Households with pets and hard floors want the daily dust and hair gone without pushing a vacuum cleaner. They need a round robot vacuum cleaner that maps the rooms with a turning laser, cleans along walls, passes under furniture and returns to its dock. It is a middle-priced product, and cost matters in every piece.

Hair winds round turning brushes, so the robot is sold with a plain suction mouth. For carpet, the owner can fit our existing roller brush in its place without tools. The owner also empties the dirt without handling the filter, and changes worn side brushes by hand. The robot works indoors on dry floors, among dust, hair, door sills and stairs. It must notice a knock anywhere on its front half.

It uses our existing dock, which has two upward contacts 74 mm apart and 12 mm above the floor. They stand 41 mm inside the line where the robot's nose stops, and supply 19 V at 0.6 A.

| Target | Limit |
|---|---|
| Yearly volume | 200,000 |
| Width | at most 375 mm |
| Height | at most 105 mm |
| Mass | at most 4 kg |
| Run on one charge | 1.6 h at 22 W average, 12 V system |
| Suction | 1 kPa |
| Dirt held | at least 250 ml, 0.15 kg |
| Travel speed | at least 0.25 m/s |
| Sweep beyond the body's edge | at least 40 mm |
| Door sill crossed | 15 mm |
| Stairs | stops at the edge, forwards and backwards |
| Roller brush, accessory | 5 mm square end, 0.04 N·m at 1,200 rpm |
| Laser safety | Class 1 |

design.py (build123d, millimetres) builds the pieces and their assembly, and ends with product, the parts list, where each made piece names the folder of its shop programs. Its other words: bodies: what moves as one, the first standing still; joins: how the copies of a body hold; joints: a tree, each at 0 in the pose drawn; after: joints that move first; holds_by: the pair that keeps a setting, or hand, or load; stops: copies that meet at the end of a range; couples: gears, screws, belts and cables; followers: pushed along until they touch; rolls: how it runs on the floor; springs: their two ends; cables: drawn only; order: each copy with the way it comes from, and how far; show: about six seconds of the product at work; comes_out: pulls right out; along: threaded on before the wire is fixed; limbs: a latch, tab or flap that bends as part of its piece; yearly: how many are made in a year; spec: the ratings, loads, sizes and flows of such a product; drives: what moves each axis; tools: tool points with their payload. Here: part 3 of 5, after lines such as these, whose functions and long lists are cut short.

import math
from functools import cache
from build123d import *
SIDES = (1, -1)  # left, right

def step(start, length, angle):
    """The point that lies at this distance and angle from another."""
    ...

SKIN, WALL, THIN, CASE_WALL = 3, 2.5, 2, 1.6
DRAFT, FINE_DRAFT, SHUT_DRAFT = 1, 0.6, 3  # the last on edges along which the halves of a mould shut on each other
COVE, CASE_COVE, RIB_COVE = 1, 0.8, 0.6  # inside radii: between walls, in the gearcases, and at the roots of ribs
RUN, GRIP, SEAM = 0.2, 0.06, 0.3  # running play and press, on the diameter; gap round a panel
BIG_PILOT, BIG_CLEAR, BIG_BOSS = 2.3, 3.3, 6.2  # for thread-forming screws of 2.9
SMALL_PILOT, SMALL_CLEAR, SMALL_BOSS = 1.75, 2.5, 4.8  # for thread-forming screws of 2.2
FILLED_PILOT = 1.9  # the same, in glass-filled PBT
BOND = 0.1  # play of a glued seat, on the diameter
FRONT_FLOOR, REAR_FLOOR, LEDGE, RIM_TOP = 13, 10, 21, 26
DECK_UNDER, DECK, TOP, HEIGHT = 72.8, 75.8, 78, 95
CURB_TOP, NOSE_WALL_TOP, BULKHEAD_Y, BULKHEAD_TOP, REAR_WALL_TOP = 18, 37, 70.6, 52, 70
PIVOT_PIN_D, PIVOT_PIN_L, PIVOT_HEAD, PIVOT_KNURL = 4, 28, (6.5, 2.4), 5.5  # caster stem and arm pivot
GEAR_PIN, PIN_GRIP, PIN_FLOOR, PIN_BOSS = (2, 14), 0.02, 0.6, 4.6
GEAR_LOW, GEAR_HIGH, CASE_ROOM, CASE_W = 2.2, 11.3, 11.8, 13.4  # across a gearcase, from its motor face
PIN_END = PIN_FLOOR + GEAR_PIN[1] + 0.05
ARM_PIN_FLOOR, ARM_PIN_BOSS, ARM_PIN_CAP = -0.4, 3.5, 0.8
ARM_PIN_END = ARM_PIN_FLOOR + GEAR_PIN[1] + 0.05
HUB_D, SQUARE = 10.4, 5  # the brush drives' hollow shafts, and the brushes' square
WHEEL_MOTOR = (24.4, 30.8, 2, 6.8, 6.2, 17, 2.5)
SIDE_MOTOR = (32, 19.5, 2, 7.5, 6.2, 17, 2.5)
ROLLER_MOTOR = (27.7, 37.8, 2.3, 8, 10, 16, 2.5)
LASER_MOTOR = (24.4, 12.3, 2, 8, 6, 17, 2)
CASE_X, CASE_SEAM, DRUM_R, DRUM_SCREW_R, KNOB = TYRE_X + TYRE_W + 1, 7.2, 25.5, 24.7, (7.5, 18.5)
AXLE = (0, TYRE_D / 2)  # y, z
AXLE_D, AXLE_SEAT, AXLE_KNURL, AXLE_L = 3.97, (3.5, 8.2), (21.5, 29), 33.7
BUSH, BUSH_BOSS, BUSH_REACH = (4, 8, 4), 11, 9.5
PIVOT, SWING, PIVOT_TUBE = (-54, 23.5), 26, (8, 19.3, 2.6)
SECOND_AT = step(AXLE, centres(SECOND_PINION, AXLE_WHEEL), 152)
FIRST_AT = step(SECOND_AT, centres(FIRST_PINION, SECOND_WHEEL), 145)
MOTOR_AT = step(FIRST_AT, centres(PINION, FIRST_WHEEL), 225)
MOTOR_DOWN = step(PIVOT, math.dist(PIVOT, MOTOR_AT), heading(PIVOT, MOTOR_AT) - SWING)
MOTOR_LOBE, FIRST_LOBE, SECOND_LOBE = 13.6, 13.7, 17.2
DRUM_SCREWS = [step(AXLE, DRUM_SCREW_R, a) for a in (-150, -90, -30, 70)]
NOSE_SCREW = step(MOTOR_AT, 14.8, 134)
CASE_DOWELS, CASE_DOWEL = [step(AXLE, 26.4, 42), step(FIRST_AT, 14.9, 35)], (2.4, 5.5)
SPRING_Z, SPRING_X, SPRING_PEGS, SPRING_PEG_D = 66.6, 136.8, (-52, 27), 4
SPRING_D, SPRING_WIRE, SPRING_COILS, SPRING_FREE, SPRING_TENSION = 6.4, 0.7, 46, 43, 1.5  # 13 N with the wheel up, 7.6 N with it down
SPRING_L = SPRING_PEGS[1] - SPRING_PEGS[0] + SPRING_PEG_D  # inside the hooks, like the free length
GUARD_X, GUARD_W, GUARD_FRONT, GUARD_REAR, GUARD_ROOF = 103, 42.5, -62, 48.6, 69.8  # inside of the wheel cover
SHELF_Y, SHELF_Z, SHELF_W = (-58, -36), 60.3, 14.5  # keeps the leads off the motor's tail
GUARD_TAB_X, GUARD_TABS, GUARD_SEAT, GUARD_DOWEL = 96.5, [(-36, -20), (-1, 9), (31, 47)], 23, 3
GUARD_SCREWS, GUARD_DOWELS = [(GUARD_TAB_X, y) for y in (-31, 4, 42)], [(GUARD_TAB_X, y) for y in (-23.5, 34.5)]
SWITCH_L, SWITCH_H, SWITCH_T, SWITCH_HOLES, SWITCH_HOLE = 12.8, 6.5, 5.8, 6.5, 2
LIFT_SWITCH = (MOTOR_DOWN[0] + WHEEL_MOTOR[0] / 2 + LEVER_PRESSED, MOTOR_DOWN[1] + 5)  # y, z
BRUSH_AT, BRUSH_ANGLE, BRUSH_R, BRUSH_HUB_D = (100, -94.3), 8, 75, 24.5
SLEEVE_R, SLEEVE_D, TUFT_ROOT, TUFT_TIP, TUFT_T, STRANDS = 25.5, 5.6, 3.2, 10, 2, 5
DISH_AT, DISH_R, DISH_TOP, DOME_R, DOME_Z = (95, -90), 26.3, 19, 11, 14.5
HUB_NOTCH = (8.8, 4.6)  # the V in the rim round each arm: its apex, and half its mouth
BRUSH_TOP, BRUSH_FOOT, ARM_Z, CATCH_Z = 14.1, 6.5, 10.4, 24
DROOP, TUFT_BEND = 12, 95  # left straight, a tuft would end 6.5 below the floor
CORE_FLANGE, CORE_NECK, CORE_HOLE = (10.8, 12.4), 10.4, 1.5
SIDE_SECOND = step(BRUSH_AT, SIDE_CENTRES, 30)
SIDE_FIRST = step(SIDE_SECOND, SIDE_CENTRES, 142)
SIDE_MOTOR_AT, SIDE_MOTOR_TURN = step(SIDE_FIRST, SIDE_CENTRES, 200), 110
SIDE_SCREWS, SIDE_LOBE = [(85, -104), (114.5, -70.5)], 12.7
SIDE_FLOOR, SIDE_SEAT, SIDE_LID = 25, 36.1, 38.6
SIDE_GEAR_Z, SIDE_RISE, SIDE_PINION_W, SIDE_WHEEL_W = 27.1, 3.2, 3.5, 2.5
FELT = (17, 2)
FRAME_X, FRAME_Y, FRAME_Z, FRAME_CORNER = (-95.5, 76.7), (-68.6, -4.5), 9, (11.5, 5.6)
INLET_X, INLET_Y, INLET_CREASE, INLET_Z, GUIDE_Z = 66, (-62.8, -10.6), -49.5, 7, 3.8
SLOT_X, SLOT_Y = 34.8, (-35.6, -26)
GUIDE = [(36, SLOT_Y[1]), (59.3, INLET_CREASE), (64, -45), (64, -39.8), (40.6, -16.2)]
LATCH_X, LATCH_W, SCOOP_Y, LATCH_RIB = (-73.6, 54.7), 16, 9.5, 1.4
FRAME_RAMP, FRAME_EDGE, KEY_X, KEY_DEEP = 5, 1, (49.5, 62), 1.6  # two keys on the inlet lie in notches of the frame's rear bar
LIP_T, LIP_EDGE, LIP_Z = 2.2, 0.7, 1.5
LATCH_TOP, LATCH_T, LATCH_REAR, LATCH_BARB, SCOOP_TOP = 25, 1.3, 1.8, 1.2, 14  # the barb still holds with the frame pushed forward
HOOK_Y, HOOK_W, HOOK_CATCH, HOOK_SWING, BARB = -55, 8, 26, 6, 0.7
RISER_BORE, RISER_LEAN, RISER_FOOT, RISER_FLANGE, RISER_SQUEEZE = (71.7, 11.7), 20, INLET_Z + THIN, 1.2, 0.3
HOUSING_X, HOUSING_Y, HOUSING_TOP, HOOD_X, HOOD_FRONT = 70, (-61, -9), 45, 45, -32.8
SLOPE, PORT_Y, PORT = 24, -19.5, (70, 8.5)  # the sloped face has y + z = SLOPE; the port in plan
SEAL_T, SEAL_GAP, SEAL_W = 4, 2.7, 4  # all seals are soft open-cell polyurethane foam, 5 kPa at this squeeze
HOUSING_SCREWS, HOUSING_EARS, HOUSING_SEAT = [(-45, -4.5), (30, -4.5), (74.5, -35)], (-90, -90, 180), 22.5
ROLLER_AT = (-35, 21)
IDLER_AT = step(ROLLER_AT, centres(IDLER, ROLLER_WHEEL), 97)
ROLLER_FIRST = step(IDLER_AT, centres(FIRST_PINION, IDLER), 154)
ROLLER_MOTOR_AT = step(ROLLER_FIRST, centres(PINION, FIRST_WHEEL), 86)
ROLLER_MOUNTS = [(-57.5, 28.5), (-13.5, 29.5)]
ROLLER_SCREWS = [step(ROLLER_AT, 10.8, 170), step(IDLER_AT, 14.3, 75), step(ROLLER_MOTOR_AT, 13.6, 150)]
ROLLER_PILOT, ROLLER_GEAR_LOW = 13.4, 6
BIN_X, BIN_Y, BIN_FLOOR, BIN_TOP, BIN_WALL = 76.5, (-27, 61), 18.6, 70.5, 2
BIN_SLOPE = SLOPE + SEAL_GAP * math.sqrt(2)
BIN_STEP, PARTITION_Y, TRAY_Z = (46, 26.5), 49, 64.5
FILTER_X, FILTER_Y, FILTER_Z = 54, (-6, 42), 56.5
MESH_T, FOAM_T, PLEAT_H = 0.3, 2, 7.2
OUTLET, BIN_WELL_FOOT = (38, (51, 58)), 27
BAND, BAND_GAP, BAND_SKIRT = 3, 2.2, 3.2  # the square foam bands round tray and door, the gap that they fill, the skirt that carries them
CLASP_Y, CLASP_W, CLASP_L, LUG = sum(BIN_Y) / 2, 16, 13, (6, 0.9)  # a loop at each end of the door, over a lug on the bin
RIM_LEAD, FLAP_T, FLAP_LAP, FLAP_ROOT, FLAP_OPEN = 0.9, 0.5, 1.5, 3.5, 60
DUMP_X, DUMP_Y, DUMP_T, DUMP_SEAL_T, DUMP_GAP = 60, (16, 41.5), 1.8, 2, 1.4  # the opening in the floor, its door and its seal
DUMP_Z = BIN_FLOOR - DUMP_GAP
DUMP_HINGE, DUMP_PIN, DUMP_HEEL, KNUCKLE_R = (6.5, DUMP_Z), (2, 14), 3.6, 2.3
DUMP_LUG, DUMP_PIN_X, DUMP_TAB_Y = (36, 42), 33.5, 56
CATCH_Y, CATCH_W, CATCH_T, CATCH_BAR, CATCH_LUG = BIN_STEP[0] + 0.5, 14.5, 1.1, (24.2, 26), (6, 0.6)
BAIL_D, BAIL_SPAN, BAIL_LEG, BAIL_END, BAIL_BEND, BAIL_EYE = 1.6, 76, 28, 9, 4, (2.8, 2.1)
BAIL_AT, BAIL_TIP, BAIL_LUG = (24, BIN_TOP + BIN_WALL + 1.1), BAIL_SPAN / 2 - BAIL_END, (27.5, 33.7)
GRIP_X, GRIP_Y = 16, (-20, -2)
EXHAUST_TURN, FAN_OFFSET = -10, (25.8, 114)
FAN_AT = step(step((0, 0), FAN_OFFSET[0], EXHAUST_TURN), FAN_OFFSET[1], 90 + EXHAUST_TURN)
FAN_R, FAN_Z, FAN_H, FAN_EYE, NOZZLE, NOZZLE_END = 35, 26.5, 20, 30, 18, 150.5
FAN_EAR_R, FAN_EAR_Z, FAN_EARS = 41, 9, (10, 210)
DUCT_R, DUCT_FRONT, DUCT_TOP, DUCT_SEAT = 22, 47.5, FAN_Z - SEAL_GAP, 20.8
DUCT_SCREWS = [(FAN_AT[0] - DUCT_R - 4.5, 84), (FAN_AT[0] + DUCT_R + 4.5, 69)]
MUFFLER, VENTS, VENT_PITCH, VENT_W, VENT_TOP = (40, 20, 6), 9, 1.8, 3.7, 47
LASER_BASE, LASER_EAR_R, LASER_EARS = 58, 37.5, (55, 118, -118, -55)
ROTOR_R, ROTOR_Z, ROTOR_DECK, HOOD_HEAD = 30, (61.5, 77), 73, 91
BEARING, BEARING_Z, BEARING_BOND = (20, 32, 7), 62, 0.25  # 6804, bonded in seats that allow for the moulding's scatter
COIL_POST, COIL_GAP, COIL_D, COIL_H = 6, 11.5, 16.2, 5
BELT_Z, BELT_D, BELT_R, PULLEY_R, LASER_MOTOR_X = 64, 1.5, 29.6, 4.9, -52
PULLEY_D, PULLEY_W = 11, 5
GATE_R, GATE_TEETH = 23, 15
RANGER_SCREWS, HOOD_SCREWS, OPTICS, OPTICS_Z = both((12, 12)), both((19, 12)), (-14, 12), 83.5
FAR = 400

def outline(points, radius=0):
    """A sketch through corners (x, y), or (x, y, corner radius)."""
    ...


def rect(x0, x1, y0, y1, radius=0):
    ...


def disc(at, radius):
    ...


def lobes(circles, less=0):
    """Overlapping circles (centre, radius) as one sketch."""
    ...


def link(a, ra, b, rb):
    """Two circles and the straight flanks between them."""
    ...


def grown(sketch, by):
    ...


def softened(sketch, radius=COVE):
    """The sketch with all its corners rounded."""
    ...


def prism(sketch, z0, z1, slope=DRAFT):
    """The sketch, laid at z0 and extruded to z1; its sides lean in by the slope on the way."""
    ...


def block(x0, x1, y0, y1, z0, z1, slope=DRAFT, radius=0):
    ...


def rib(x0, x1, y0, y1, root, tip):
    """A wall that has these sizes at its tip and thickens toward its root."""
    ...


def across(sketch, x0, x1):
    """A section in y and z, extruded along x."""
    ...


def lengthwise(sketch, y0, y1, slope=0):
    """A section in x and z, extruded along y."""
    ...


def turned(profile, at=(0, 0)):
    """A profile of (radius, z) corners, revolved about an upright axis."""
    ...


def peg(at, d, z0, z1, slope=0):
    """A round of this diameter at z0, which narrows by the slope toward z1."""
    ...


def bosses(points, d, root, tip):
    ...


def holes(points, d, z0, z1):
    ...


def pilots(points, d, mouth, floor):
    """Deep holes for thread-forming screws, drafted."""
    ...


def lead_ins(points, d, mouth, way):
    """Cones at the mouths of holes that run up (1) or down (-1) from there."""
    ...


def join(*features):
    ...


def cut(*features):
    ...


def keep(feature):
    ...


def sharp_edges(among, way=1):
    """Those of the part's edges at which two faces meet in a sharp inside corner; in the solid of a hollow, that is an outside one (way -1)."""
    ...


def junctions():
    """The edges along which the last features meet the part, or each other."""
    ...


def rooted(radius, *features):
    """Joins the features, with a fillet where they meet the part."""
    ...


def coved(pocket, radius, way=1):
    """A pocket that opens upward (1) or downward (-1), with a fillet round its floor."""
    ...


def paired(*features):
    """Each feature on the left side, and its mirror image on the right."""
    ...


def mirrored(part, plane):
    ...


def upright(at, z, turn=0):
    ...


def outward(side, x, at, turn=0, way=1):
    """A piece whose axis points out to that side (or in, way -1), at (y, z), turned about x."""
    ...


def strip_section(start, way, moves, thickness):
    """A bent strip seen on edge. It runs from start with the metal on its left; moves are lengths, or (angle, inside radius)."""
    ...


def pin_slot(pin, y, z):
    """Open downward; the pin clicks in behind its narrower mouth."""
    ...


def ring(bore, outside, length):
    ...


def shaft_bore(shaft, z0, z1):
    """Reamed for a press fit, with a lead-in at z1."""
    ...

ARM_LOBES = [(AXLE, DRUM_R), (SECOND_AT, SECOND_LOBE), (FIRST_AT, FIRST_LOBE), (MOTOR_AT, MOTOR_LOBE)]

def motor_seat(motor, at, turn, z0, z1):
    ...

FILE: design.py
@cache
def make_left_gearcase_cover():
    crown, flange, spring = [(AXLE, DRUM_R - 0.5), (SECOND_AT, SECOND_LOBE - 0.2), (FIRST_AT, 6.9)], CASE_SEAM + CASE_WALL, (SPRING_PEGS[0], SPRING_Z)
    (knob, knob_end), (dowel_d, dowel_l), pins, pin, bush = KNOB, CASE_DOWEL, [FIRST_AT, SECOND_AT], GEAR_PIN[0] - PIN_GRIP, BUSH[1] - GRIP
    horn = link(spring, SPRING_PEG_D / 2 + 0.9, FIRST_AT, 11) + link(spring, SPRING_PEG_D / 2 + 0.7, MOTOR_AT, 10)
    with BuildPart() as cover:
        join(prism(lobes([*ARM_LOBES, *[(p, SMALL_BOSS / 2 + 0.4) for p in (NOSE_SCREW, *CASE_DOWELS)]]) + horn, CASE_SEAM, flange, 0))
        join(prism(link(spring, 1.3, (spring[0], MOTOR_AT[1]), 1.2), flange, flange + WALL, FINE_DRAFT))  # stiffens the spring's peg
        join(prism(lobes(crown), flange, CASE_W, FINE_DRAFT))
        chamfer(cover.faces().sort_by(Axis.Z)[-1].edges(), 0.7)
        join(*[peg(p, SMALL_BOSS + 0.2, CASE_SEAM, CASE_W, FINE_DRAFT) for p in DRUM_SCREWS])
        cut(coved(prism(softened(lobes(crown, CASE_WALL - 0.2) - lobes([(p, SMALL_BOSS / 2 + 0.1) for p in DRUM_SCREWS])), CASE_SEAM, CASE_ROOM, FINE_DRAFT), CASE_COVE, -1))
        join(turned([(0, CASE_W), (BUSH_BOSS / 2 + 0.1, CASE_W), (BUSH_BOSS / 2, knob_end - 1.7, 0.8), (knob / 2, knob_end - 1.7), (knob / 2, knob_end, 1.2), (0, knob_end)], AXLE))
        join(*holes(pins, PIN_BOSS, GEAR_HIGH + 0.1, ARM_PIN_END + ARM_PIN_CAP), peg(spring, SPRING_PEG_D, SPRING_X - CASE_X + SPRING_D / 2, flange, -FINE_DRAFT))
        cut(
            peg(AXLE, bush, CASE_SEAM, CASE_ROOM + BUSH[2]), peg(AXLE, AXLE_D + 1, CASE_SEAM, knob_end - CASE_WALL),
            *holes(pins, pin, CASE_SEAM, ARM_PIN_END), *holes([*DRUM_SCREWS, NOSE_SCREW], SMALL_CLEAR, CASE_SEAM, CASE_W),
        )
        cut(*lead_ins([AXLE], bush, CASE_ROOM, 1), *lead_ins(pins, pin, GEAR_HIGH + 0.1, 1))
        join(*[peg(p, dowel_d, CASE_SEAM, CASE_SEAM - dowel_l, FINE_DRAFT) for p in CASE_DOWELS])  # they enter before the pins and the axle do
    return cover.part


def make_right_gearcase_cover():
    return mirrored(make_left_gearcase_cover(), Plane.XY)


def make_suspension_spring():
    return ring(SPRING_D - 2 * SPRING_WIRE, SPRING_D, SPRING_L)


def guard_section(wall, foot):
    return outline([(GUARD_FRONT - wall, foot), (GUARD_REAR + wall, foot), (GUARD_REAR + wall, GUARD_ROOF + wall, 9 + wall), (GUARD_FRONT - wall, GUARD_ROOF + wall, 3 + wall)])


def guard_reach(beyond=70):
    """How far the cover reaches out: it follows the round of the shell."""
    plan = outline([(-beyond, -beyond), (20, -beyond), (20, -69), (36, -45), (GUARD_W, -10), (GUARD_W, 18), (34, 38.2), (20.3, 39), (20.3, beyond), (-beyond, beyond)])
    return Plane((0, 0, 0), x_dir=(0, 0, 1), z_dir=(0, 1, 0)) * prism(plan, -beyond, 2 * beyond, 0)


def guard_notch():
    return block(-70, -50, 0, 33, 18, GUARD_W + 1, -SHUT_DRAFT)


def guard_holes():
    """For three screws, and for the two dowels that set the wheel's track and toe."""
    hole = lambda at, d: lengthwise(disc((at[1], at[0] - GUARD_X), d / 2), GUARD_SEAT - 1, GUARD_SEAT + WALL)
    return [*[hole(p, BIG_CLEAR) for p in GUARD_SCREWS], *[hole(p, GUARD_DOWEL) for p in GUARD_DOWELS]]


@cache
def make_left_wheel_cover():
    """Open toward the outside; z runs out from the inner face of its inboard wall"""
    wide, peg_at, r, hook = GUARD_W + 1, (SPRING_PEGS[1], SPRING_Z), SPRING_PEG_D / 2, SPRING_X - GUARD_X
    with BuildPart() as room:
        join(prism(guard_section(0, 0), 0, wide, -FINE_DRAFT))
        cut(prism(disc(peg_at, r) + rect(peg_at[0] - r, peg_at[0] + r, SPRING_Z, GUARD_ROOF + 1), hook - SPRING_D / 2 - 0.5, -1, -FINE_DRAFT))  # the spring's post
        fillet(sharp_edges(room.edges().filter_by_position(Axis.Y, CURB_TOP, TOP).filter_by_position(Axis.Z, -1, wide / 2), -1), COVE)
    with BuildPart() as cover:
        join(prism(guard_section(THIN, CURB_TOP + 0.1), -THIN, wide, -FINE_DRAFT))
        cut(room.part)
        keep(guard_reach())
        cut(guard_notch(), block(-FAR, FAR, 0, CURB_TOP, -5, wide, 0))
        rooted(COVE, block(*SHELF_Y, SHELF_Z, SHELF_Z + THIN, -THIN / 2, -THIN - SHELF_W, DRAFT))
        rooted(CASE_COVE, *[block(*span, GUARD_SEAT, GUARD_SEAT + WALL, 0.1 - THIN, GUARD_TAB_X - GUARD_X - 3.5, FINE_DRAFT) for span in GUARD_TABS])
        join(
            *bosses([PIVOT], 8.6, 0, CASE_X - PIVOT_TUBE[1] - GUARD_X - RUN), peg(PIVOT, 8.6, -THIN, -THIN - 2.2),
            peg(peg_at, SPRING_PEG_D - 0.2, hook + SPRING_D / 2, hook - SPRING_D, -FINE_DRAFT),
            *holes([(LIFT_SWITCH[0], LIFT_SWITCH[1] + s * SWITCH_HOLES / 2) for s in SIDES], SWITCH_HOLE - BOND, -THIN, -THIN - SWITCH_T + 0.5),
        )
        cut(prism(link(MOTOR_AT, WHEEL_MOTOR[0] / 2 + 0.9, MOTOR_DOWN, WHEEL_MOTOR[0] / 2 + 0.9), -THIN, 0, 0), peg(PIVOT, PIVOT_PIN_D - GRIP, -3 * THIN, wide))
        cut(*guard_holes())
    return cover.part


def make_right_wheel_cover():
    return mirrored(make_left_wheel_cover(), Plane.XY)


# Side brush and its drive

SIDE_LOBES = [(BRUSH_AT, SIDE_LOBE), (SIDE_SECOND, SIDE_LOBE), (SIDE_FIRST, SIDE_LOBE), (SIDE_MOTOR_AT, SIDE_LOBE + 0.6)]


def side_plan():
    return lobes(SIDE_LOBES) + link(SIDE_SCREWS[0], 3.6, BRUSH_AT, 7) + link(SIDE_SCREWS[1], 3.6, SIDE_FIRST, 7)


@cache
def make_left_side_case():
    floor = SIDE_FLOOR + CASE_WALL
    with BuildPart() as case:
        join(prism(lobes(SIDE_LOBES), SIDE_LID, SIDE_FLOOR), prism(side_plan(), SIDE_LID, SIDE_SEAT))
        cut(coved(prism(lobes(SIDE_LOBES, CASE_WALL - 0.1), SIDE_LID, floor, FINE_DRAFT), CASE_COVE))
        rooted(CASE_COVE, *bosses([BRUSH_AT], HUB_D + 3.4, floor - 1, DOME_Z + WALL + FELT[1] - 0.3))
        join(peg(BRUSH_AT, HUB_D + 2.4, floor, SIDE_GEAR_Z - 0.05))
        join(peg(SIDE_SECOND, PIN_BOSS, SIDE_FLOOR - 0.9, SIDE_GEAR_Z - 0.05), *bosses([SIDE_FIRST], PIN_BOSS, SIDE_FLOOR, SIDE_GEAR_Z + SIDE_RISE - 0.05), peg(SIDE_FIRST, PIN_BOSS, SIDE_FLOOR - 0.9, SIDE_FLOOR))
        cut(peg(BRUSH_AT, HUB_D + RUN, SIDE_GEAR_Z, DOME_Z, FINE_DRAFT), *holes([SIDE_FIRST, SIDE_SECOND], GEAR_PIN[0] - PIN_GRIP, SIDE_FLOOR, SIDE_LID), *holes(SIDE_SCREWS, BIG_CLEAR, SIDE_SEAT, SIDE_LID))
    return case.part


def make_right_side_case():
    return mirrored(make_left_side_case(), Plane.YZ)


@cache
def make_left_side_lid():
    """It carries the motor"""
    top, gear_top = SIDE_LID + CASE_WALL, SIDE_GEAR_Z + SIDE_PINION_W + SIDE_WHEEL_W + RUN
    with BuildPart() as lid:
        join(prism(side_plan(), SIDE_LID, top, 0))
        join(*bosses([SIDE_SECOND], 4.4, SIDE_LID, gear_top), *bosses([SIDE_FIRST], 4.4, SIDE_LID, gear_top + SIDE_RISE), *bosses([step(BRUSH_AT, 6, 235)], 2.6, SIDE_LID, SIDE_GEAR_Z + SIDE_RISE))
        cut(*holes([SIDE_FIRST, SIDE_SECOND], GEAR_PIN[0] + 0.02, SIDE_FLOOR, SIDE_FLOOR + GEAR_PIN[1] + 0.1), *holes(SIDE_SCREWS, BIG_CLEAR, SIDE_LID, top))
        cut(*motor_seat(SIDE_MOTOR, SIDE_MOTOR_AT, SIDE_MOTOR_TURN, SIDE_LID, top))
    return lid.part


def make_right_side_lid():
    return mirrored(make_left_side_lid(), Plane.YZ)


def make_felt_washer():
    """It wipes the hollow shaft and keeps hair out"""
    return ring(HUB_D - 0.4, *FELT)


@cache
def make_brush_core():
    """The hub closes over its lobed flange and through three holes; a split square clicks into the drive, and its ramped barbs let go at a pull of 20 N."""
    half, crest, ears = SQUARE / 2, CATCH_Z + BARB - RUN / 2, [step((0, 0), 6.4, a) for a in (60, 180, 300)]
    prong = outline([(1, BRUSH_TOP), (half, BRUSH_TOP), (half, crest - BARB), (half + BARB, crest), (half + BARB, crest + 0.3), (half - 0.4, crest + 2.4), (1.2, crest + 2.4)])
    with BuildPart() as prongs:
        join(*paired(lengthwise(prong, -half, half)))
        keep(block(-SQUARE, SQUARE, -half + 0.01, half - 0.01, BRUSH_TOP, crest + 3, FINE_DRAFT))
    with BuildPart() as core:
        join(prism(lobes([((0, 0), 6.6), *[(p, 2.4) for p in ears]]), *CORE_FLANGE, 0), peg((0, 0), CORE_NECK, CORE_FLANGE[1], BRUSH_TOP))
        join(prongs.part)
        cut(*holes(ears, CORE_HOLE, *CORE_FLANGE))
    return core.part


ARM_ANGLES = (0, 120, 240)
ARMS = [Rot(0, 0, a) * Pos(0, 0, ARM_Z) * Rot(0, DROOP, 0) for a in ARM_ANGLES]
TUFT_START, TUFT_END = SLEEVE_R - 8, BRUSH_R / math.cos(math.radians(DROOP))


def bristle_tuft(moves):
    tip, split, pitch = TUFT_END, SLEEVE_R + 12, TUFT_TIP / STRANDS
    spread = (TUFT_ROOT + (TUFT_TIP - TUFT_ROOT) * (split - SLEEVE_R) / (tip - SLEEVE_R)) / TUFT_TIP
    with BuildPart() as tuft:
        with BuildSketch(Plane.XY.offset(-TUFT_T)):
            Polygon((TUFT_START, -TUFT_ROOT / 2), (SLEEVE_R, -TUFT_ROOT / 2), (tip, -TUFT_TIP / 2), (tip, TUFT_TIP / 2), (SLEEVE_R, TUFT_ROOT / 2), (TUFT_START, TUFT_ROOT / 2), align=None)
            for y in ((k - STRANDS / 2) * pitch for k in range(1, STRANDS)):
                Polygon((split, y * spread), (tip + 1, y - 0.25), (tip + 1, y + 0.25), align=None, mode=Mode.SUBTRACT)
        extrude(amount=ARM_Z + TUFT_T)
        keep(lengthwise(strip_section((TUFT_START, -TUFT_T / 2), 0, moves, TUFT_T), -TUFT_TIP, TUFT_TIP))
    return tuft.part


def free_tuft():
    """Straight, as it is moulded into the hub."""
    return bristle_tuft([TUFT_END - TUFT_START])


@cache
def make_bristle_tuft():
    """As the floor bends it: its outer third lies flat."""
    droop, bend = math.radians(DROOP), TUFT_BEND + TUFT_T / 2
    knee = (ARM_Z - TUFT_T / 2 - BOND / 2 - bend * (1 - math.cos(droop))) / math.sin(droop)
    return bristle_tuft([knee - TUFT_START, (DROOP, TUFT_BEND), BRUSH_R - knee * math.cos(droop) - bend * math.sin(droop)])


def make_brush_hub():
    r, (apex, mouth) = BRUSH_HUB_D / 2, HUB_NOTCH
    sleeve = Rot(0, 90, 0) * turned([(0, 6), (SLEEVE_D / 2 + 0.5, 6), (SLEEVE_D / 2, SLEEVE_R - 5), (SLEEVE_D / 2 - 0.2, SLEEVE_R - 4.8), (SLEEVE_D / 2 - 0.3, SLEEVE_R), (0, SLEEVE_R)])
    with BuildPart() as hub:
        join(turned([(0, BRUSH_FOOT + 1.5), (3.5, BRUSH_FOOT + 1.5), (5, BRUSH_FOOT), (r - 3, BRUSH_FOOT), (r, ARM_Z - 1.5), (r - 0.6, BRUSH_TOP), (0, BRUSH_TOP)]))
        cut(*[Rot(0, 0, a) * prism(outline([(apex, 0), (r + 0.5, -mouth), (r + 0.5, mouth)]), 0, BRUSH_TOP, 0) for a in ARM_ANGLES])
        join(*[arm * sleeve for arm in ARMS])
        cut(make_brush_core(), *[arm * free_tuft() for arm in ARMS])
    return hub.part

# Roller drive: x and y are the robot's y and z; z runs in toward the motor

ROLLER_LOBES = [(ROLLER_AT, 9.7), (IDLER_AT, 13.4), (ROLLER_FIRST, FIRST_LOBE), (ROLLER_MOTOR_AT, 12.8)]


def roller_ear(at):
    return link(at, 3.2, IDLER_AT, 8)


def make_roller_gearcase():
    bossed = [(p, SMALL_BOSS / 2) for p in ROLLER_SCREWS]
    with BuildPart() as case:
        join(prism(lobes(ROLLER_LOBES + bossed), -CASE_ROOM, 0, FINE_DRAFT), *[prism(roller_ear(p), 0, -THIN, 0) for p in ROLLER_MOUNTS])
        cut(coved(prism(softened(lobes(ROLLER_LOBES, CASE_WALL) - lobes(bossed)), -CASE_ROOM, -CASE_WALL, FINE_DRAFT), CASE_COVE, -1))
        join(peg(ROLLER_AT, ROLLER_PILOT, 0, THIN), *bosses([ROLLER_AT], ROLLER_PILOT, -1, 0.1 - ROLLER_GEAR_LOW))
        rooted(CASE_COVE, *bosses([IDLER_AT], PIN_BOSS, -1, 0.1 - ROLLER_GEAR_LOW))
        join(peg(ROLLER_FIRST, PIN_BOSS, -CASE_WALL, 0.1 - GEAR_LOW))
        cut(
            peg(ROLLER_AT, HUB_D + RUN, -ROLLER_GEAR_LOW, THIN + 1, FINE_DRAFT), *holes([IDLER_AT, ROLLER_FIRST], GEAR_PIN[0] - PIN_GRIP, -PIN_FLOOR, -CASE_ROOM),
            *pilots(ROLLER_SCREWS, FILLED_PILOT, -CASE_ROOM, -3), *holes(ROLLER_MOUNTS, SMALL_CLEAR, 0, -THIN), *motor_seat(ROLLER_MOTOR, ROLLER_MOTOR_AT, 0, 0, -CASE_WALL),
        )
    return case.part


def make_roller_gearcase_cover():
    with BuildPart() as cover:
        join(prism(lobes(ROLLER_LOBES + [(p, SMALL_BOSS / 2) for p in ROLLER_SCREWS]), -CASE_ROOM, -CASE_W, 0))
        join(*holes([IDLER_AT, ROLLER_FIRST], PIN_BOSS, -GEAR_HIGH - 0.1, -PIN_END - 0.9), peg(ROLLER_AT, 6.6, -GEAR_HIGH - 0.1, -PIN_END - 0.9))
        cut(*holes([IDLER_AT, ROLLER_FIRST], GEAR_PIN[0] - PIN_GRIP, -GEAR_HIGH, -PIN_END), peg(ROLLER_AT, 3.4 + RUN, -GEAR_HIGH, -PIN_END))
        cut(*holes(ROLLER_SCREWS, SMALL_CLEAR, -CASE_ROOM, -CASE_W))
    return cover.part


# Intake

def frame_plan(less=0, back=0):
    """Its sides lie this much further in, and its front edge and cut corner this much further back."""
    (left, right), (front, rear), (dx, dy) = FRAME_X, FRAME_Y, FRAME_CORNER
    left, right, front, rear = left + less, right - less, front + back, rear - less
    return outline([(left, front + dy, 4), (left + dx, front, 6), (right, front, 5), (right, rear, 3), (left, rear, 3)])


def inlet_plan(more=0):
    return rect(-INLET_X - more, INLET_X + more, INLET_Y[0] - more, INLET_Y[1] + more, 1.5 + more)


def latch(x):
    """A hairpin spring with a finger tab; its barb catches over the chassis."""
    front, rear, catch = FRAME_Y[1] - LATCH_T, LATCH_REAR, SCOOP_TOP + THIN + 0.05
    section = outline([
        (front, FRAME_Z + 1), (front + 0.3, LATCH_TOP, 2.8), (rear - 0.3, LATCH_TOP, 2.8), (rear - 0.15, catch + 3.1), (rear + 0.1 + LATCH_BARB, catch + 0.4),
        (rear + 0.1 + LATCH_BARB, catch), (rear, catch), (rear - 0.1, FRAME_Z + 0.6), (rear - LATCH_T - 0.2, FRAME_Z + 0.6),
        (rear - LATCH_T - 0.4, LATCH_TOP - LATCH_T, 1.5), (front + LATCH_T + 0.3, LATCH_TOP - LATCH_T, 1.5), (front + LATCH_T, FRAME_Z + 1),
    ])
    with BuildPart() as spring:
        join(across(section, x - LATCH_W / 2, x + LATCH_W / 2))
        keep(block(x - LATCH_W / 2 + 0.01, x + LATCH_W / 2 - 0.01, -20, 20, FRAME_Z, LATCH_TOP + 1, SHUT_DRAFT))
    return spring.part


def hook(x, way):
    """A snap arm at an end of the frame; its ramped barb lets go when the unlatched frame is swung down"""
    root, crest = FRONT_FLOOR - 1, HOOK_CATCH + BARB
    corners = [(-0.15, root), (0, HOOK_CATCH - 0.1), (0.1 + BARB, crest), (0.1 + BARB, crest + 0.3), (-0.4, crest + 2.4), (-1.3, crest + 2.4), (-1.6, root)]
    with BuildPart() as arm:
        join(lengthwise(outline([(x + way * out, z) for out, z in corners]), HOOK_Y - HOOK_W, HOOK_Y + HOOK_W))
        keep(block(x - 4, x + 4, HOOK_Y - HOOK_W / 2, HOOK_Y + HOOK_W / 2, root, crest + 3, SHUT_DRAFT))
    return arm.part


def make_intake_frame():
    """Its front is a ramp from the floor pan down, which lifts the robot over a sill."""
    with BuildPart() as frame:
        with BuildSketch(Plane.XY.offset(FRONT_FLOOR)):
            add(frame_plan())
        with BuildSketch(Plane.XY.offset(FRAME_Z)):
            add(frame_plan(0.1, FRAME_RAMP))
        loft(ruled=True)
        fillet(frame.faces().sort_by(Axis.Z)[0].edges(), FRAME_EDGE)
        cut(prism(frame_plan(CASE_WALL, FRAME_RAMP + 1), FRAME_Z + THIN, FRONT_FLOOR, 0))
        cut(prism(inlet_plan(SEAM), FRAME_Z, FRONT_FLOOR, -DRAFT), *paired(block(*KEY_X, INLET_Y[1], INLET_Y[1] + KEY_DEEP, FRAME_Z, FRAME_Z + THIN, 0)))
        join(*[latch(x) for x in LATCH_X], hook(FRAME_X[0], -1), hook(FRAME_X[1], 1))
    return frame.part


def inlet_body(wall=0):
    (front, rear), top = INLET_Y, FRONT_FLOOR + wall
    section = outline([(front - 1, FRAME_Z + 0.6 + wall), (INLET_CREASE, INLET_Z + wall), (rear - 2.5, INLET_Z + wall), (rear + 1, FRAME_Z + 1 + wall), (rear + 1, 30), (front - 1, 30)])
    with BuildPart() as body:
        join(prism(inlet_plan(-wall * 0.7), top, 0))
        keep(across(section, -FAR, FAR))
    return body.part


def inlet_guides(wall=0):
    """The V that funnels dirt into the slot; its tips are ramped."""
    plan = outline([*GUIDE, *[(-x, y) for x, y in reversed(GUIDE)]])
    with BuildPart() as guides:
        join(prism(grown(plan, -wall) if wall else plan, FRAME_Z + wall, GUIDE_Z + wall, 4))
        cut(across(outline([(INLET_CREASE - 1, INLET_Z + 0.1 + wall), (INLET_CREASE + 9, GUIDE_Z - 0.1 + wall), (INLET_CREASE + 9, 0), (INLET_CREASE - 1, 0)]), -FAR, FAR))
    return guides.part


def slot_plan(more=0):
    return rect(-SLOT_X - more, SLOT_X + more, SLOT_Y[0] - more, SLOT_Y[1] + more, 0.6 + more)


def make_direct_inlet():
    half = GUIDE[0][0]
    with BuildPart() as room:
        join(inlet_body(BIN_WALL), inlet_guides(BIN_WALL))
        cut(prism(slot_plan(4.4), 0, RISER_FOOT, 0), prism(slot_plan(0.9), RISER_FOOT, RISER_FOOT + 1, 0))  # seat and spigot for the duct
    with BuildPart() as inlet:
        join(inlet_body(), inlet_guides())
        cut(room.part)
        join(*paired(block(INLET_X - 1.2, HOUSING_X, HOUSING_Y[0], INLET_Y[1], FRAME_Z + THIN, FRONT_FLOOR, 0)))  # ledges that the frame holds
        join(*paired(block(KEY_X[0] + SEAM, KEY_X[1] - SEAM, INLET_Y[1] - 1, INLET_Y[1] + KEY_DEEP - SEAM, FRONT_FLOOR, FRAME_Z + 0.3)))  # keys: it fits one way round only
        join(block(1 - INLET_X, INLET_X - 1, INLET_Y[0] + 1, HOUSING_Y[0] + 1.2, FRAME_Z + 1, FRONT_FLOOR, 0))  # closes against the housing's front wall
        cut(prism(slot_plan(), INLET_Z, FRONT_FLOOR, FINE_DRAFT), block(-half, half, SLOT_Y[1] - 1, SLOT_Y[1] + LIP_T, INLET_Z, 0, -FINE_DRAFT))
    return inlet.part


def lip_corners():
    front, rear = SLOT_Y[1], SLOT_Y[1] + LIP_T
    return [(front, INLET_Z), (front, GUIDE_Z + 1), (rear - LIP_EDGE, LIP_Z), (rear, LIP_Z), (rear, INLET_Z)]


LIP_X = GUIDE[0][0] - BOND


def make_inlet_lip():
    """Soft rubber: it scrapes dirt into the slot and folds back over a sill."""
    return across(outline(lip_corners()), -LIP_X, LIP_X)


RISER = Pos(0, sum(SLOT_Y) / 2, RISER_FOOT) * Rot(-RISER_LEAN, 0, 0)


def riser_room(top=None):
    """All that lies on the inlet and under the housing's sloped face, or under this height, seen along the duct."""
    slope = SLOPE - (THIN - RISER_SQUEEZE) * math.sqrt(2)
    corners = [(-60, top), (0, top)] if top else [(-60, slope + 60), (0, slope)]
    return RISER.inverse() * across(outline([(0, RISER_FOOT), (-60, RISER_FOOT), *corners]), -FAR, FAR)


def make_inlet_duct():
    """A soft tube of the slot's own section, from the slot to the port; its mitred end presses on the housing round the port"""
    wide, deep = RISER_BORE
    tube = lambda more: prism(rect(-wide / 2 - more, wide / 2 + more, -deep / 2 - more, deep / 2 + more, 1 + more), -5, 45, FINE_DRAFT)
    with BuildPart() as duct:
        join(tube(CASE_WALL + RISER_FLANGE))
        keep(riser_room(RISER_FOOT + RISER_FLANGE))
        join(tube(CASE_WALL))
        cut(tube(0))
        keep(riser_room())
    return duct.part


def port_plan():
    """The opening through which the air passes into the bin, seen from above."""
    wide, deep = PORT
    return rect(-wide / 2, wide / 2, PORT_Y - deep / 2, PORT_Y + deep / 2, 1.5)


def housing_body(wall=0):
    (front, rear), foot, slope = HOUSING_Y, FRONT_FLOOR - wall / 2, SLOPE - wall * math.sqrt(2)
    front, rear, top, ridge = front + wall, rear - wall, HOUSING_TOP - wall, HOOD_FRONT + wall
    flank = [(rear - 0.3, slope - rear + 0.3), (rear, foot)]
    with BuildPart() as chamber:
        join(across(outline([(front, foot), (front + 0.4, top, 20 - wall), (slope - top, top), *flank]), -FAR, FAR))
        keep(block(-HOUSING_X + wall, HOUSING_X - wall, -99, 99, foot, TOP, FINE_DRAFT))
    with BuildPart() as hood:
        join(across(outline([(ridge - 0.6, foot), (ridge, slope - ridge, 1.2 - wall / 4), *flank]), -FAR, FAR))
        keep(block(-HOOD_X + wall, HOOD_X - wall, -99, 99, foot, TOP, FINE_DRAFT))
        join(chamber.part)
    return hood.part


def housing_ear(at, angle):
    return link(at, 3.6, step(at, 5.6, angle), 3.6) - rect(-HOUSING_X + 1, HOUSING_X - 1, HOUSING_Y[0], HOUSING_Y[1] - 1)


@cache
def make_brush_housing():
    face, (y, z) = -HOUSING_X, ROLLER_AT
    with BuildPart() as room:
        join(housing_body(THIN))
        cut(*[across(link(p, 2.2, (p[0] + way * 3.5, p[1] + 6), 2.2) + rect(p[0] + way * 2.2, p[0] + way * 9, p[1], TOP) + rect(p[0] - 2.1, p[0] + 2.1, p[1], TOP), face, face + 8) for p, way in zip(ROLLER_MOUNTS, (-1, 1))])
        cut(*[rib(HOUSING_X - 6, HOUSING_X, y + s * 6, y + s * 7.6, TOP, z - 5) for s in SIDES])  # seat for the roller's bearing cap
        fillet(sharp_edges(room.edges().filter_by_position(Axis.Z, FRONT_FLOOR, TOP), -1), COVE)
    with BuildPart() as housing:
        join(housing_body())
        fillet(sharp_edges(housing.edges()), COVE)
        cut(room.part)
        join(*[prism(housing_ear(p, a), HOUSING_SEAT, HOUSING_SEAT + WALL, 0) for p, a in zip(HOUSING_SCREWS, HOUSING_EARS)])
        fillet(sharp_edges(junctions()).filter_by(Plane.XY), COVE)
        join(*[across(disc(p, 2.4), face, face + 1) for p in ROLLER_MOUNTS])
        cut(prism(port_plan(), HOUSING_TOP - 12, TOP, 0), *holes(HOUSING_SCREWS, BIG_CLEAR, HOUSING_SEAT, HOUSING_SEAT + WALL))
        cut(across(disc(ROLLER_AT, ROLLER_PILOT / 2 + 0.1), face - 1, face + 3), *[across(disc(p, SMALL_PILOT / 2), face, face + 6) for p in ROLLER_MOUNTS])
    return housing.part


ON_SLOPE = Pos(0, PORT_Y, SLOPE - PORT_Y) * Rot(-45, 0, 0)


PORT_HALF = PORT[1] / math.sqrt(2)  # along the slope


def make_inlet_seal():
    """Foam, squeezed by the bin"""
    hole = lambda more: rect(-PORT[0] / 2 - more, PORT[0] / 2 + more, -PORT_HALF - more, PORT_HALF + more, 1.5 + more)
    with BuildPart() as seal:
        join(prism(hole(SEAL_W) - hole(0), 0, SEAL_T, 0))
    return seal.part


# Dust bin and filters

def bin_plan(less=0):
    return rect(-BIN_X + less, BIN_X - less, BIN_Y[0] + less, BIN_Y[1] - less, max(5 - less, 1))


def bin_body(wall=0):
    slope, floor, (y, z) = BIN_SLOPE + wall * math.sqrt(2), BIN_FLOOR + wall, BIN_STEP
    with BuildPart() as body:
        join(prism(bin_plan(wall), BIN_TOP, BIN_FLOOR - 1))
        keep(across(outline([(-40, slope + 40), (slope - floor, floor, wall), (y - wall, floor, wall), (y - wall + 0.4, z + wall, CASE_COVE + wall), (FAR, z + wall), (FAR, 99), (-40, 99)]), -FAR, FAR))
    return body.part


def outlet_plan(more=0):
    wide, (front, rear) = OUTLET
    return rect(FAN_AT[0] - wide / 2 - more, FAN_AT[0] + wide / 2 + more, front - more, rear + more, 1.5 + more)


def dump_plan(more=0):
    return rect(-DUMP_X - more, DUMP_X + more, DUMP_Y[0] - more, DUMP_Y[1] + more, 3 + more)


def catch_lug():
    """The dump door's loop rides over it and rests on its upper slope; a pull of 17 N on the tab frees it."""
    (wide, high), z = CATCH_LUG, CATCH_BAR[0]
    crest, back = (CATCH_Y + high, z - high), BIN_STEP[0] - 0.5
    return across(outline([(back, z + CATCH_Y - back), crest, (back, crest[1] - 2 * (crest[0] - back))]), -wide / 2, wide / 2)


@cache
def make_dust_bin():
    """Dirt stays ahead of the partition and is emptied through the floor; clean air falls behind it."""
    (y, z), r, lead = DUMP_HINGE, KNUCKLE_R + 0.3, 2 * RIM_LEAD
    with BuildPart() as room:
        join(bin_body(BIN_WALL))
        cut(rib(-99, 99, PARTITION_Y, PARTITION_Y + 1.6, BIN_FLOOR, TRAY_Z), *paired(*[rib(BIN_X - 6, 99, at - 0.6, at + 0.6, BIN_FLOOR, TRAY_Z - BAND_SKIRT) for at in (-18, 5)]))
        fillet(sharp_edges(room.edges().filter_by_position(Axis.Z, 0, TRAY_Z - BAND_SKIRT - 1), -1), COVE)
        join(prism(bin_plan(BIN_WALL - RIM_LEAD), BIN_TOP, BIN_TOP - lead, 30))
        join(prism(chamber_plan(-0.6) & rect(-BIN_X + 3, BIN_X - 3, 0, FAR), TRAY_Z, TRAY_Z - 1.2, 30))  # the seals of door and tray slide in over these slopes
    with BuildPart() as dust_bin:
        join(bin_body(), catch_lug(), *paired(across(disc(DUMP_HINGE, r) + rect(y - r, y + r, z, z + 8), *DUMP_LUG)))
        cut(room.part)
        join(*paired(block(BIN_X - 0.9, BIN_X + LUG[1], CLASP_Y - LUG[0] / 2, CLASP_Y + LUG[0] / 2, BIN_TOP, BIN_TOP - CLASP_L, FINE_DRAFT)))
        cut(prism(Pos(0, SEAL_GAP / math.sqrt(2)) * port_plan(), 30, TRAY_Z, 0), prism(outlet_plan(), BIN_STEP[1] - 1, BIN_STEP[1] + BIN_WALL + 2 * COVE, 0))
        cut(prism(dump_plan(), BIN_FLOOR, BIN_FLOOR + BIN_WALL, -DRAFT), *paired(Pos(DUMP_PIN_X, 0) * pin_slot(DUMP_PIN, y, z)))
    return dust_bin.part


IN_BIN = Pos(0, SEAL_GAP / math.sqrt(2), (SEAL_GAP / 2 + BIN_WALL) * math.sqrt(2)) * ON_SLOPE


def make_inlet_flap():
    """Glued along its upper edge inside the bin; the air lifts it, and it falls shut when the fan stops."""
    x = PORT[0] / 2 + FLAP_LAP
    return block(-x, x, -PORT_HALF - FLAP_ROOT, PORT_HALF + FLAP_LAP, 0, FLAP_T, 0, 1)


def catch_window():
    half = CATCH_LUG[0] / 2 + SEAM
    return block(-half, half, CATCH_Y - 0.3, CATCH_Y + CATCH_T + 0.5, CATCH_BAR[0], DUMP_Z - DUMP_T, -SHUT_DRAFT)


def dump_pin_holes():
    return paired(outward(1, 0, DUMP_HINGE) * peg((0, 0), DUMP_PIN[0] + BOND, DUMP_PIN_X - DUMP_PIN[1] / 2 - RUN, DUMP_LUG[0], -FINE_DRAFT))


def make_dump_door():
    """It swings down under the bin; the filters stay in place."""
    front, neck, rear = DUMP_HINGE[0] - DUMP_HEEL, DUMP_Y[0] - BAND - 1, DUMP_Y[1] + BAND + 1
    x, knuckle, tab = DUMP_X + BAND + 0.5, DUMP_LUG[0] - RUN, CATCH_W / 2 + 2
    half = [(knuckle, front), (knuckle, neck), (x, neck, 1), (x, rear, 4), (tab, rear), (tab, DUMP_TAB_Y, 4)]
    with BuildPart() as door:
        join(prism(outline([*half, *[(-p[0], *p[1:]) for p in reversed(half)]]), DUMP_Z, DUMP_Z - DUMP_T, 0))
        join(*paired(across(disc(DUMP_HINGE, KNUCKLE_R), DUMP_PIN_X - DUMP_PIN[1] / 2 - CASE_WALL, knuckle)))
        join(prism(dump_plan(-0.6) - dump_plan(-2), DUMP_Z, BIN_FLOOR + BIN_WALL, FINE_DRAFT))  # stiffens it and keeps dirt off the seal
        join(rib(-CATCH_W / 2, CATCH_W / 2, CATCH_Y, CATCH_Y + CATCH_T, DUMP_Z, CATCH_BAR[1]))
        cut(catch_window(), *dump_pin_holes())
    return door.part


def make_dump_seal():
    return prism(dump_plan(BAND) - dump_plan(), 0, DUMP_SEAL_T, 0)


def filter_plan(more=0):
    return rect(-FILTER_X - more, FILTER_X + more, FILTER_Y[0] - more, FILTER_Y[1] + more, 2 + more)


def chamber_plan(less):
    """The mouth of the dirt chamber, this far inside its walls."""
    x, front, rear, corner = BIN_X - BIN_WALL - less, BIN_Y[0] + BIN_WALL + less, PARTITION_Y - less, max(3 - less, 1)
    return outline([(-x, front, corner), (x, front, corner), (x, rear, max(COVE - less, 1)), (-x, rear, max(COVE - less, 1))])


def make_tray_seal():
    """Squeezed by 30 % between the tray's skirt and the bin, so that no dirt passes the filters by."""
    return prism(chamber_plan(BAND_GAP - BAND) - chamber_plan(BAND_GAP), 0, BAND, 0)


def make_filter_tray():
    x, top, bars = BIN_X - BIN_WALL - SEAM, TRAY_Z + CASE_WALL, 6
    pitch, middle = 2 * FILTER_X / bars, sum(FILTER_Y) / 2
    with BuildPart() as tray:
        join(prism(bin_plan(BIN_WALL + SEAM) & rect(-x - 1, x + 1, -FAR, PARTITION_Y + 1.6), TRAY_Z, top, 0))
        rooted(CASE_COVE, prism(filter_plan(CASE_WALL), FILTER_Z - CASE_WALL, TRAY_Z + 1, -DRAFT))
        join(prism(chamber_plan(BAND_GAP) - chamber_plan(BAND_GAP + 1.4), TRAY_Z, TRAY_Z - BAND_SKIRT, 0))
        rooted(CASE_COVE, *paired(rib(FILTER_X + 8, FILTER_X + 9.4, 8, 28, top - 1, top + 3.8)))  # grips
        cut(prism(filter_plan(), FILTER_Z, top, -DRAFT))
        with BuildSketch(Plane.XY.offset(FILTER_Z)):
            with Locations((0, middle)):
                with GridLocations(pitch, middle - FILTER_Y[0] - 1, bars, 2):
                    RectangleRounded(pitch - 2.5, middle - FILTER_Y[0] - 3, 1)
        extrude(amount=-CASE_WALL, mode=Mode.SUBTRACT)
    return tray.part


def make_filter_mesh():
    return prism(filter_plan(), 0, MESH_T, 0)


def make_filter_foam():
    """Cut oversize, so that it fills the tray to its walls."""
    return prism(filter_plan(0.5), 0, FOAM_T, 0)


def make_pleated_filter():
    pleats = 26
    pitch = (2 * FILTER_X - 4) / pleats
    with BuildPart() as cartridge:
        join(prism(filter_plan(), 0, PLEAT_H, 0))
        for k in range(pleats):
            x = 2 - FILTER_X + k * pitch
            with BuildSketch(Plane.XZ.offset(-FILTER_Y[0] - 2)):
                Polygon((x + 0.4, PLEAT_H), (x + pitch / 2, 1), (x + pitch - 0.4, PLEAT_H), align=None)
        extrude(amount=FILTER_Y[0] - FILTER_Y[1] + 4, mode=Mode.SUBTRACT)
    return cartridge.part


def clasp_window():
    """It passes up through the door, whose mould forms it from above."""
    half = LUG[0] / 2 + SEAM
    return block(BIN_X + 0.05, BIN_X + 4, CLASP_Y - half, CLASP_Y + half, BIN_TOP - CLASP_L - 0.1, BIN_TOP + BIN_WALL, -SHUT_DRAFT)


def clasp():
    """A springy loop; its bar rides down the lug and catches under it, and a fingertip lifts it off."""
    root, foot, inner = BIN_TOP + BIN_WALL, BIN_TOP - CLASP_L - 4, BIN_X + 0.1
    section = outline([(BIN_X - 1, root), (inner + 2.2, root), (inner + 1.95, foot), (inner + 0.9, foot), (inner + 0.17, foot + 2), (inner, BIN_TOP), (BIN_X - 1, BIN_TOP)])
    with BuildPart() as loop:
        join(lengthwise(section, CLASP_Y - CLASP_W, CLASP_Y + CLASP_W))
        keep(block(BIN_X - 3, BIN_X + 4, CLASP_Y - CLASP_W / 2, CLASP_Y + CLASP_W / 2, root, foot - 1, FINE_DRAFT))
    return loop.part


def make_door_seal():
    return prism(bin_plan(BIN_WALL + BAND_GAP - BAND) - bin_plan(BIN_WALL + BAND_GAP), 0, BAND, 0)


def bail_holes():
    (y, z), (wide, high) = BAIL_AT, BAIL_EYE
    return paired(across(rect(y - wide / 2, y + wide / 2, z - high / 2, z + high / 2, 1), BAIL_TIP - RUN, BAIL_LUG[1] + 1))


def make_bin_door():
    top, under, plug = BIN_TOP + BIN_WALL, TRAY_Z + CASE_WALL, BIN_WALL + BAND_GAP
    pocket = lambda more: rect(-GRIP_X - more, GRIP_X + more, GRIP_Y[0] - more, GRIP_Y[1] + more, 4 + more)
    with BuildPart() as door:
        join(prism(bin_plan(), BIN_TOP, top, 0), prism(bin_plan(plug) - bin_plan(plug + 1.4), BIN_TOP, BIN_TOP - BAND_SKIRT, 0), *paired(clasp()))
        cut(*paired(clasp_window()))
        join(prism(pocket(CASE_WALL), BIN_TOP, under))
        cut(prism(pocket(0), top, under + CASE_WALL))  # a fingertip gets under the handle here
        join(*paired(block(*BAIL_LUG, BAIL_AT[0] - 2.8, BAIL_AT[0] + 2.8, top, DECK - RUN, DRAFT, 1)))
        cut(*bail_holes())
        join(*[rib(x - 0.6, x + 0.6, FILTER_Y[0] + 1, PARTITION_Y, BIN_TOP, under) for x in (-FILTER_X + 0.6, -20, 20, FILTER_X - 0.6)])  # keep tray and filters in place
    return door.part


def make_bin_handle():
    """A wire bail, sprung into blind eyes on the door; it folds flat under the lid."""
    x, end = BAIL_SPAN / 2, BAIL_TIP
    with BuildPart() as bail:
        with BuildLine() as path:
            FilletPolyline((-end, 0), (-x, 0), (-x, -BAIL_LEG), (x, -BAIL_LEG), (x, 0), (end, 0), radius=BAIL_BEND)
        with BuildSketch(Plane.YZ.offset(-end)):
            Circle(BAIL_D / 2)
        sweep(path=path.line)
    return bail.part


def make_outlet_seal():
    return prism(outlet_plan(SEAL_T) - outlet_plan(), 0, SEAL_T, 0)


# Fan and ducts

def duct_body(wall=0):
    x, y = FAN_AT
    plan = outline([(x - DUCT_R + wall, DUCT_FRONT + wall, 3), (x + DUCT_R - wall, DUCT_FRONT + wall, 3), (x + DUCT_R - wall, y), (x - DUCT_R + wall, y)]) + disc(FAN_AT, DUCT_R - wall)
    return prism(plan, REAR_FLOOR + SKIN, DUCT_TOP - wall)


def duct_ear(at):
    return link(at, 3.6, step(at, 5, 0 if at[0] < FAN_AT[0] else 180), 3.6)


def make_suction_duct():
    """A channel that the floor pan closes; a bead of sealant runs round its foot."""
    with BuildPart() as duct:
        join(duct_body(), *[prism(duct_ear(p), DUCT_SEAT, DUCT_TOP - 0.5, 0) for p in DUCT_SCREWS])
        cut(coved(duct_body(BIN_WALL), COVE, -1))
        cut(prism(outlet_plan(), DUCT_SEAT - COVE, DUCT_TOP, 0), peg(FAN_AT, FAN_EYE, DUCT_SEAT, DUCT_TOP), *holes(DUCT_SCREWS, BIG_CLEAR, DUCT_SEAT, DUCT_TOP))
    return duct.part


def make_fan_seal():
    return ring(FAN_EYE + 1, 2 * DUCT_R - 2, SEAL_T)


def nozzle_section(more=0):
    return rect(-NOZZLE / 2 - more, NOZZLE / 2 + more, FAN_H / 2 - NOZZLE / 2 - more, FAN_H / 2 + NOZZLE / 2 + more, 3 + more)


def make_fan_scroll():
    """Brushless blower; the air enters from below and leaves toward +y."""
    reach, aside = NOZZLE_END - FAN_OFFSET[1], Pos(-FAN_OFFSET[0], 0)
    with BuildPart() as fan:
        join(turned([(0, 0), (FAN_R, 0, 7), (FAN_R, FAN_H, 7), (0, FAN_H)]), aside * lengthwise(nozzle_section(), 6, reach))
        join(*[prism(link(step((0, 0), FAN_EAR_R, a), 3.6, step((0, 0), FAN_R - 4, a), 6), FAN_EAR_Z, FAN_EAR_Z + WALL, 0) for a in FAN_EARS])
        cut(turned([(0, -1), (FAN_EYE / 2, -1), (FAN_EYE / 2, THIN), (FAN_R - THIN, THIN, 5), (FAN_R - THIN, FAN_H - THIN, 5), (0, FAN_H - THIN)]), aside * lengthwise(nozzle_section(-CASE_WALL), 8, reach))
        join(*[upright((0, 0), 0, a) * block(16, FAN_R - 8, -0.5, 0.5, FAN_H, FAN_H + 1.5, 0) for a in range(0, 360, 30)], peg((0, 0), 34, FAN_H, FAN_H + 2))
        cut(peg((0, 0), 3.04, FAN_H - THIN - 1, FAN_H + 2), *holes([step((0, 0), FAN_EAR_R, a) for a in FAN_EARS], BIG_CLEAR, 0, FAN_H))
    return fan.part


def make_fan_driver():
    z = FAN_H + 2
    with BuildPart() as plate:
        join(peg((0, 0), 40, z, z + 1), prism(outline([step((0, 0), 26, a) for a in (30, 150, 270)], 6), z + 1, z + 2.2, 0), peg((0, 0), 9, z + 2.2, z + 4.5))
        join(upright((0, 0), 0, -30) * block(12, 17.5, -5, 5, z + 1, z + 5.5, 0))  # socket
    return plate.part


def make_fan_impeller():
    low, high = THIN + 1, FAN_H - THIN - 1
    with BuildPart() as impeller:
        join(turned([(0, low + 4), (11, low + 4, 2), (11, high - 1.2), (26, high - 1.2), (26, high), (1.5, high), (1.5, FAN_H + 1.5), (0, FAN_H + 1.5)]), Pos(0, 0, low) * ring(FAN_EYE, 52, 1.2))
        with BuildSketch(Plane.XY.offset(low + 1)):
            with PolarLocations(20, 9):
                Rectangle(15, 1, rotation=50)
        extrude(amount=high - low - 2)
    return impeller.part


def muffler_section(more=0):
    wide, high, _ = MUFFLER
    return rect(-wide / 2 - more, wide / 2 + more, FAN_H / 2 - high / 2 - more + 1.5, FAN_H / 2 + high / 2 + more + 1.5, 2 + more)


def make_exhaust_duct():
    """A soft cuff on the fan's nozzle, which holds the foam pad."""
    with BuildPart() as duct:
        join(lengthwise(nozzle_section(CASE_WALL), 0, -3, DRAFT), lengthwise(muffler_section(CASE_WALL), 0, MUFFLER[2] + CASE_WALL, -DRAFT))
        cut(lengthwise(nozzle_section(-0.25), 0, -3), lengthwise(nozzle_section(-CASE_WALL), 0, CASE_WALL), lengthwise(muffler_section(-0.5), CASE_WALL, MUFFLER[2] + CASE_WALL, -DRAFT))
    return duct.part


def make_exhaust_foam():
    return prism(muffler_section(), 0, MUFFLER[2], 0)


# Laser turret

LASER_MOTOR_AT = (LASER_MOTOR_X, 0)


def make_laser_base():
    top, (_, seat, wide), post = LASER_BASE + THIN, BEARING, (COIL_POST - BOND) / 2
    ears = [step((0, 0), LASER_EAR_R, a) for a in LASER_EARS]
    with BuildPart() as base:
        with BuildSketch(Plane.XY.offset(LASER_BASE)):
            add(link((0, 0), ROTOR_R + 4, LASER_MOTOR_AT, 14))
            add(lobes([(p, 5) for p in ears]))
        extrude(amount=THIN)
        rooted(COVE, *bosses([(0, 0)], seat + 3.6, top - 1, BEARING_Z + wide))
        cut(peg((0, 0), seat + BEARING_BOND, BEARING_Z, BEARING_Z + 3), peg((0, 0), seat + BEARING_BOND, BEARING_Z + 3, TOP, -FINE_DRAFT), peg((0, 0), seat - 2.6, top, TOP, -DRAFT))
        join(turned([(0, top), (post + 1.3, top), (post + 1.2, BEARING_Z), (post, BEARING_Z), (post, BEARING_Z + COIL_H), (0, BEARING_Z + COIL_H)]))
        for k in range(GATE_TEETH):  # the narrow tooth marks zero
            half = GATE_R * math.radians(360 / GATE_TEETH / (4 if k else 8))
            join(upright((0, 0), 0, 360 * k / GATE_TEETH) * rib(GATE_R - 0.6, GATE_R + 0.6, -half, half, top, top + 6))
        cut(peg((0, 0), 3, LASER_BASE, TOP, -DRAFT), *holes(ears, BIG_CLEAR, LASER_BASE, top), *motor_seat(LASER_MOTOR, LASER_MOTOR_AT, 90, LASER_BASE, top))
    return base.part


def belt_groove(radius):
    half = BELT_D / 2
    return [(radius + 0.4, -half - 0.45), (radius - half, -half / 3), (radius - half, half / 3), (radius + 0.4, half + 0.45)]


GATE_PLAN = (GATE_R - 4, GATE_R + 4, -2.5, 2.5)


@cache
def make_laser_rotor():
    (low, high), r, hub, under = ROTOR_Z, ROTOR_R, (BEARING[0] - BEARING_BOND) / 2, ROTOR_DECK - THIN
    seat, bore = BEARING_Z + BEARING[2], (COIL_D + BOND) / 2
    groove = [(x, BELT_Z + z) for x, z in belt_groove(BELT_R)]
    with BuildPart() as rotor:
        join(turned([
            (bore, BEARING_Z), (hub - 0.3, BEARING_Z), (hub - 0.07, BEARING_Z + 0.5), (hub, seat - 3), (hub, seat), (hub + 1.4, seat), (hub + 1.5, under, COVE), (r - 2.3, under, COVE), (r - 2.1, low), (r, low),
            *groove, (r, BELT_Z + 2.5), (r - 0.18, high), (r - 1.7, high), (r - 1.8, ROTOR_DECK, COVE), (bore + 0.15, ROTOR_DECK),
        ]))
        rooted(RIB_COVE, *bosses(HOOD_SCREWS, SMALL_BOSS, ROTOR_DECK - 1, HOOD_HEAD - 4.5), *bosses(RANGER_SCREWS, SMALL_BOSS, ROTOR_DECK - 1, ROTOR_DECK + 4))
        cut(*pilots(HOOD_SCREWS, SMALL_PILOT, HOOD_HEAD - 4.5, ROTOR_DECK + 7), *pilots(RANGER_SCREWS, SMALL_PILOT, ROTOR_DECK + 4, under))
        cut(block(*GATE_PLAN, under, ROTOR_DECK, 0))
    return rotor.part


def hood_windows():
    foot = ROTOR_Z[1] - 1
    half = 5 + (OPTICS_Z - foot) * math.tan(math.radians(SHUT_DRAFT))
    arch = lambda x: disc((x, OPTICS_Z), 5) + outline([(x - 5, OPTICS_Z), (x - half, foot), (x + half, foot), (x + 5, OPTICS_Z)])
    return [lengthwise(arch(x), -ROTOR_R - 1, -18) for x in OPTICS]


def make_laser_hood():
    r, foot = ROTOR_R - 0.18, ROTOR_Z[1]
    with BuildPart() as hood:
        join(turned([(r - CASE_WALL, foot), (r, foot), (r - 0.25, HOOD_HEAD, 2), (0, HOOD_HEAD), (0, HOOD_HEAD - CASE_WALL), (r - CASE_WALL - 0.22, HOOD_HEAD - CASE_WALL, 0.6)]))
        join(*bosses(HOOD_SCREWS, SMALL_BOSS + 2.8, HOOD_HEAD - 1, HOOD_HEAD - 4.5))
        cut(*hood_windows(), *holes(HOOD_SCREWS, SMALL_BOSS, HOOD_HEAD - 2.9, HOOD_HEAD), *holes(HOOD_SCREWS, SMALL_CLEAR, foot, HOOD_HEAD))
    return hood.part


def make_ranging_module():
    """Laser diode and line sensor on one carrier."""
    z = ROTOR_DECK + 4
    with BuildPart() as module:
        join(block(-15, 15, -10, 15, z, z + 1.6, 0, 2), block(-19, 19, -10, 2, z + 1.6, HOOD_HEAD - 3, 0, 1))
        join(*[lengthwise(disc((x, OPTICS_Z), r), -10, -20.5) for x, r in zip(OPTICS, (3.2, 4.2))])
        cut(*holes(RANGER_SCREWS, SMALL_CLEAR, z, z + 2))
    return module.part


def make_light_gate():
    with BuildPart() as gate:
        join(block(*GATE_PLAN, ROTOR_DECK, LASER_BASE + THIN + 3, 0))
        cut(block(GATE_R - 1.5, GATE_R + 1.5, -3, 3, LASER_BASE, LASER_BASE + THIN + 7.5, 0))
    return gate.part


def make_laser_pulley():
    r, half = PULLEY_D / 2, PULLEY_W / 2
    with BuildPart() as pulley:
        with BuildSketch(Plane.XZ):
            add(rect(0, r, -half, half))
            add(rect(PULLEY_R - BELT_D / 2, r + 1, -BELT_D / 2, BELT_D / 2), mode=Mode.SUBTRACT)
        revolve(axis=Axis.Z)
        cut(shaft_bore(LASER_MOTOR[2], -half, half))
    return pulley.part


def make_laser_belt():
    with BuildPart() as belt:
        path = link((0, 0), BELT_R, LASER_MOTOR_AT, PULLEY_R).wire()
        with BuildSketch(Plane(path @ 0, z_dir=path % 0)):
            Circle(BELT_D / 2)
        sweep(path=path)
    return belt.part
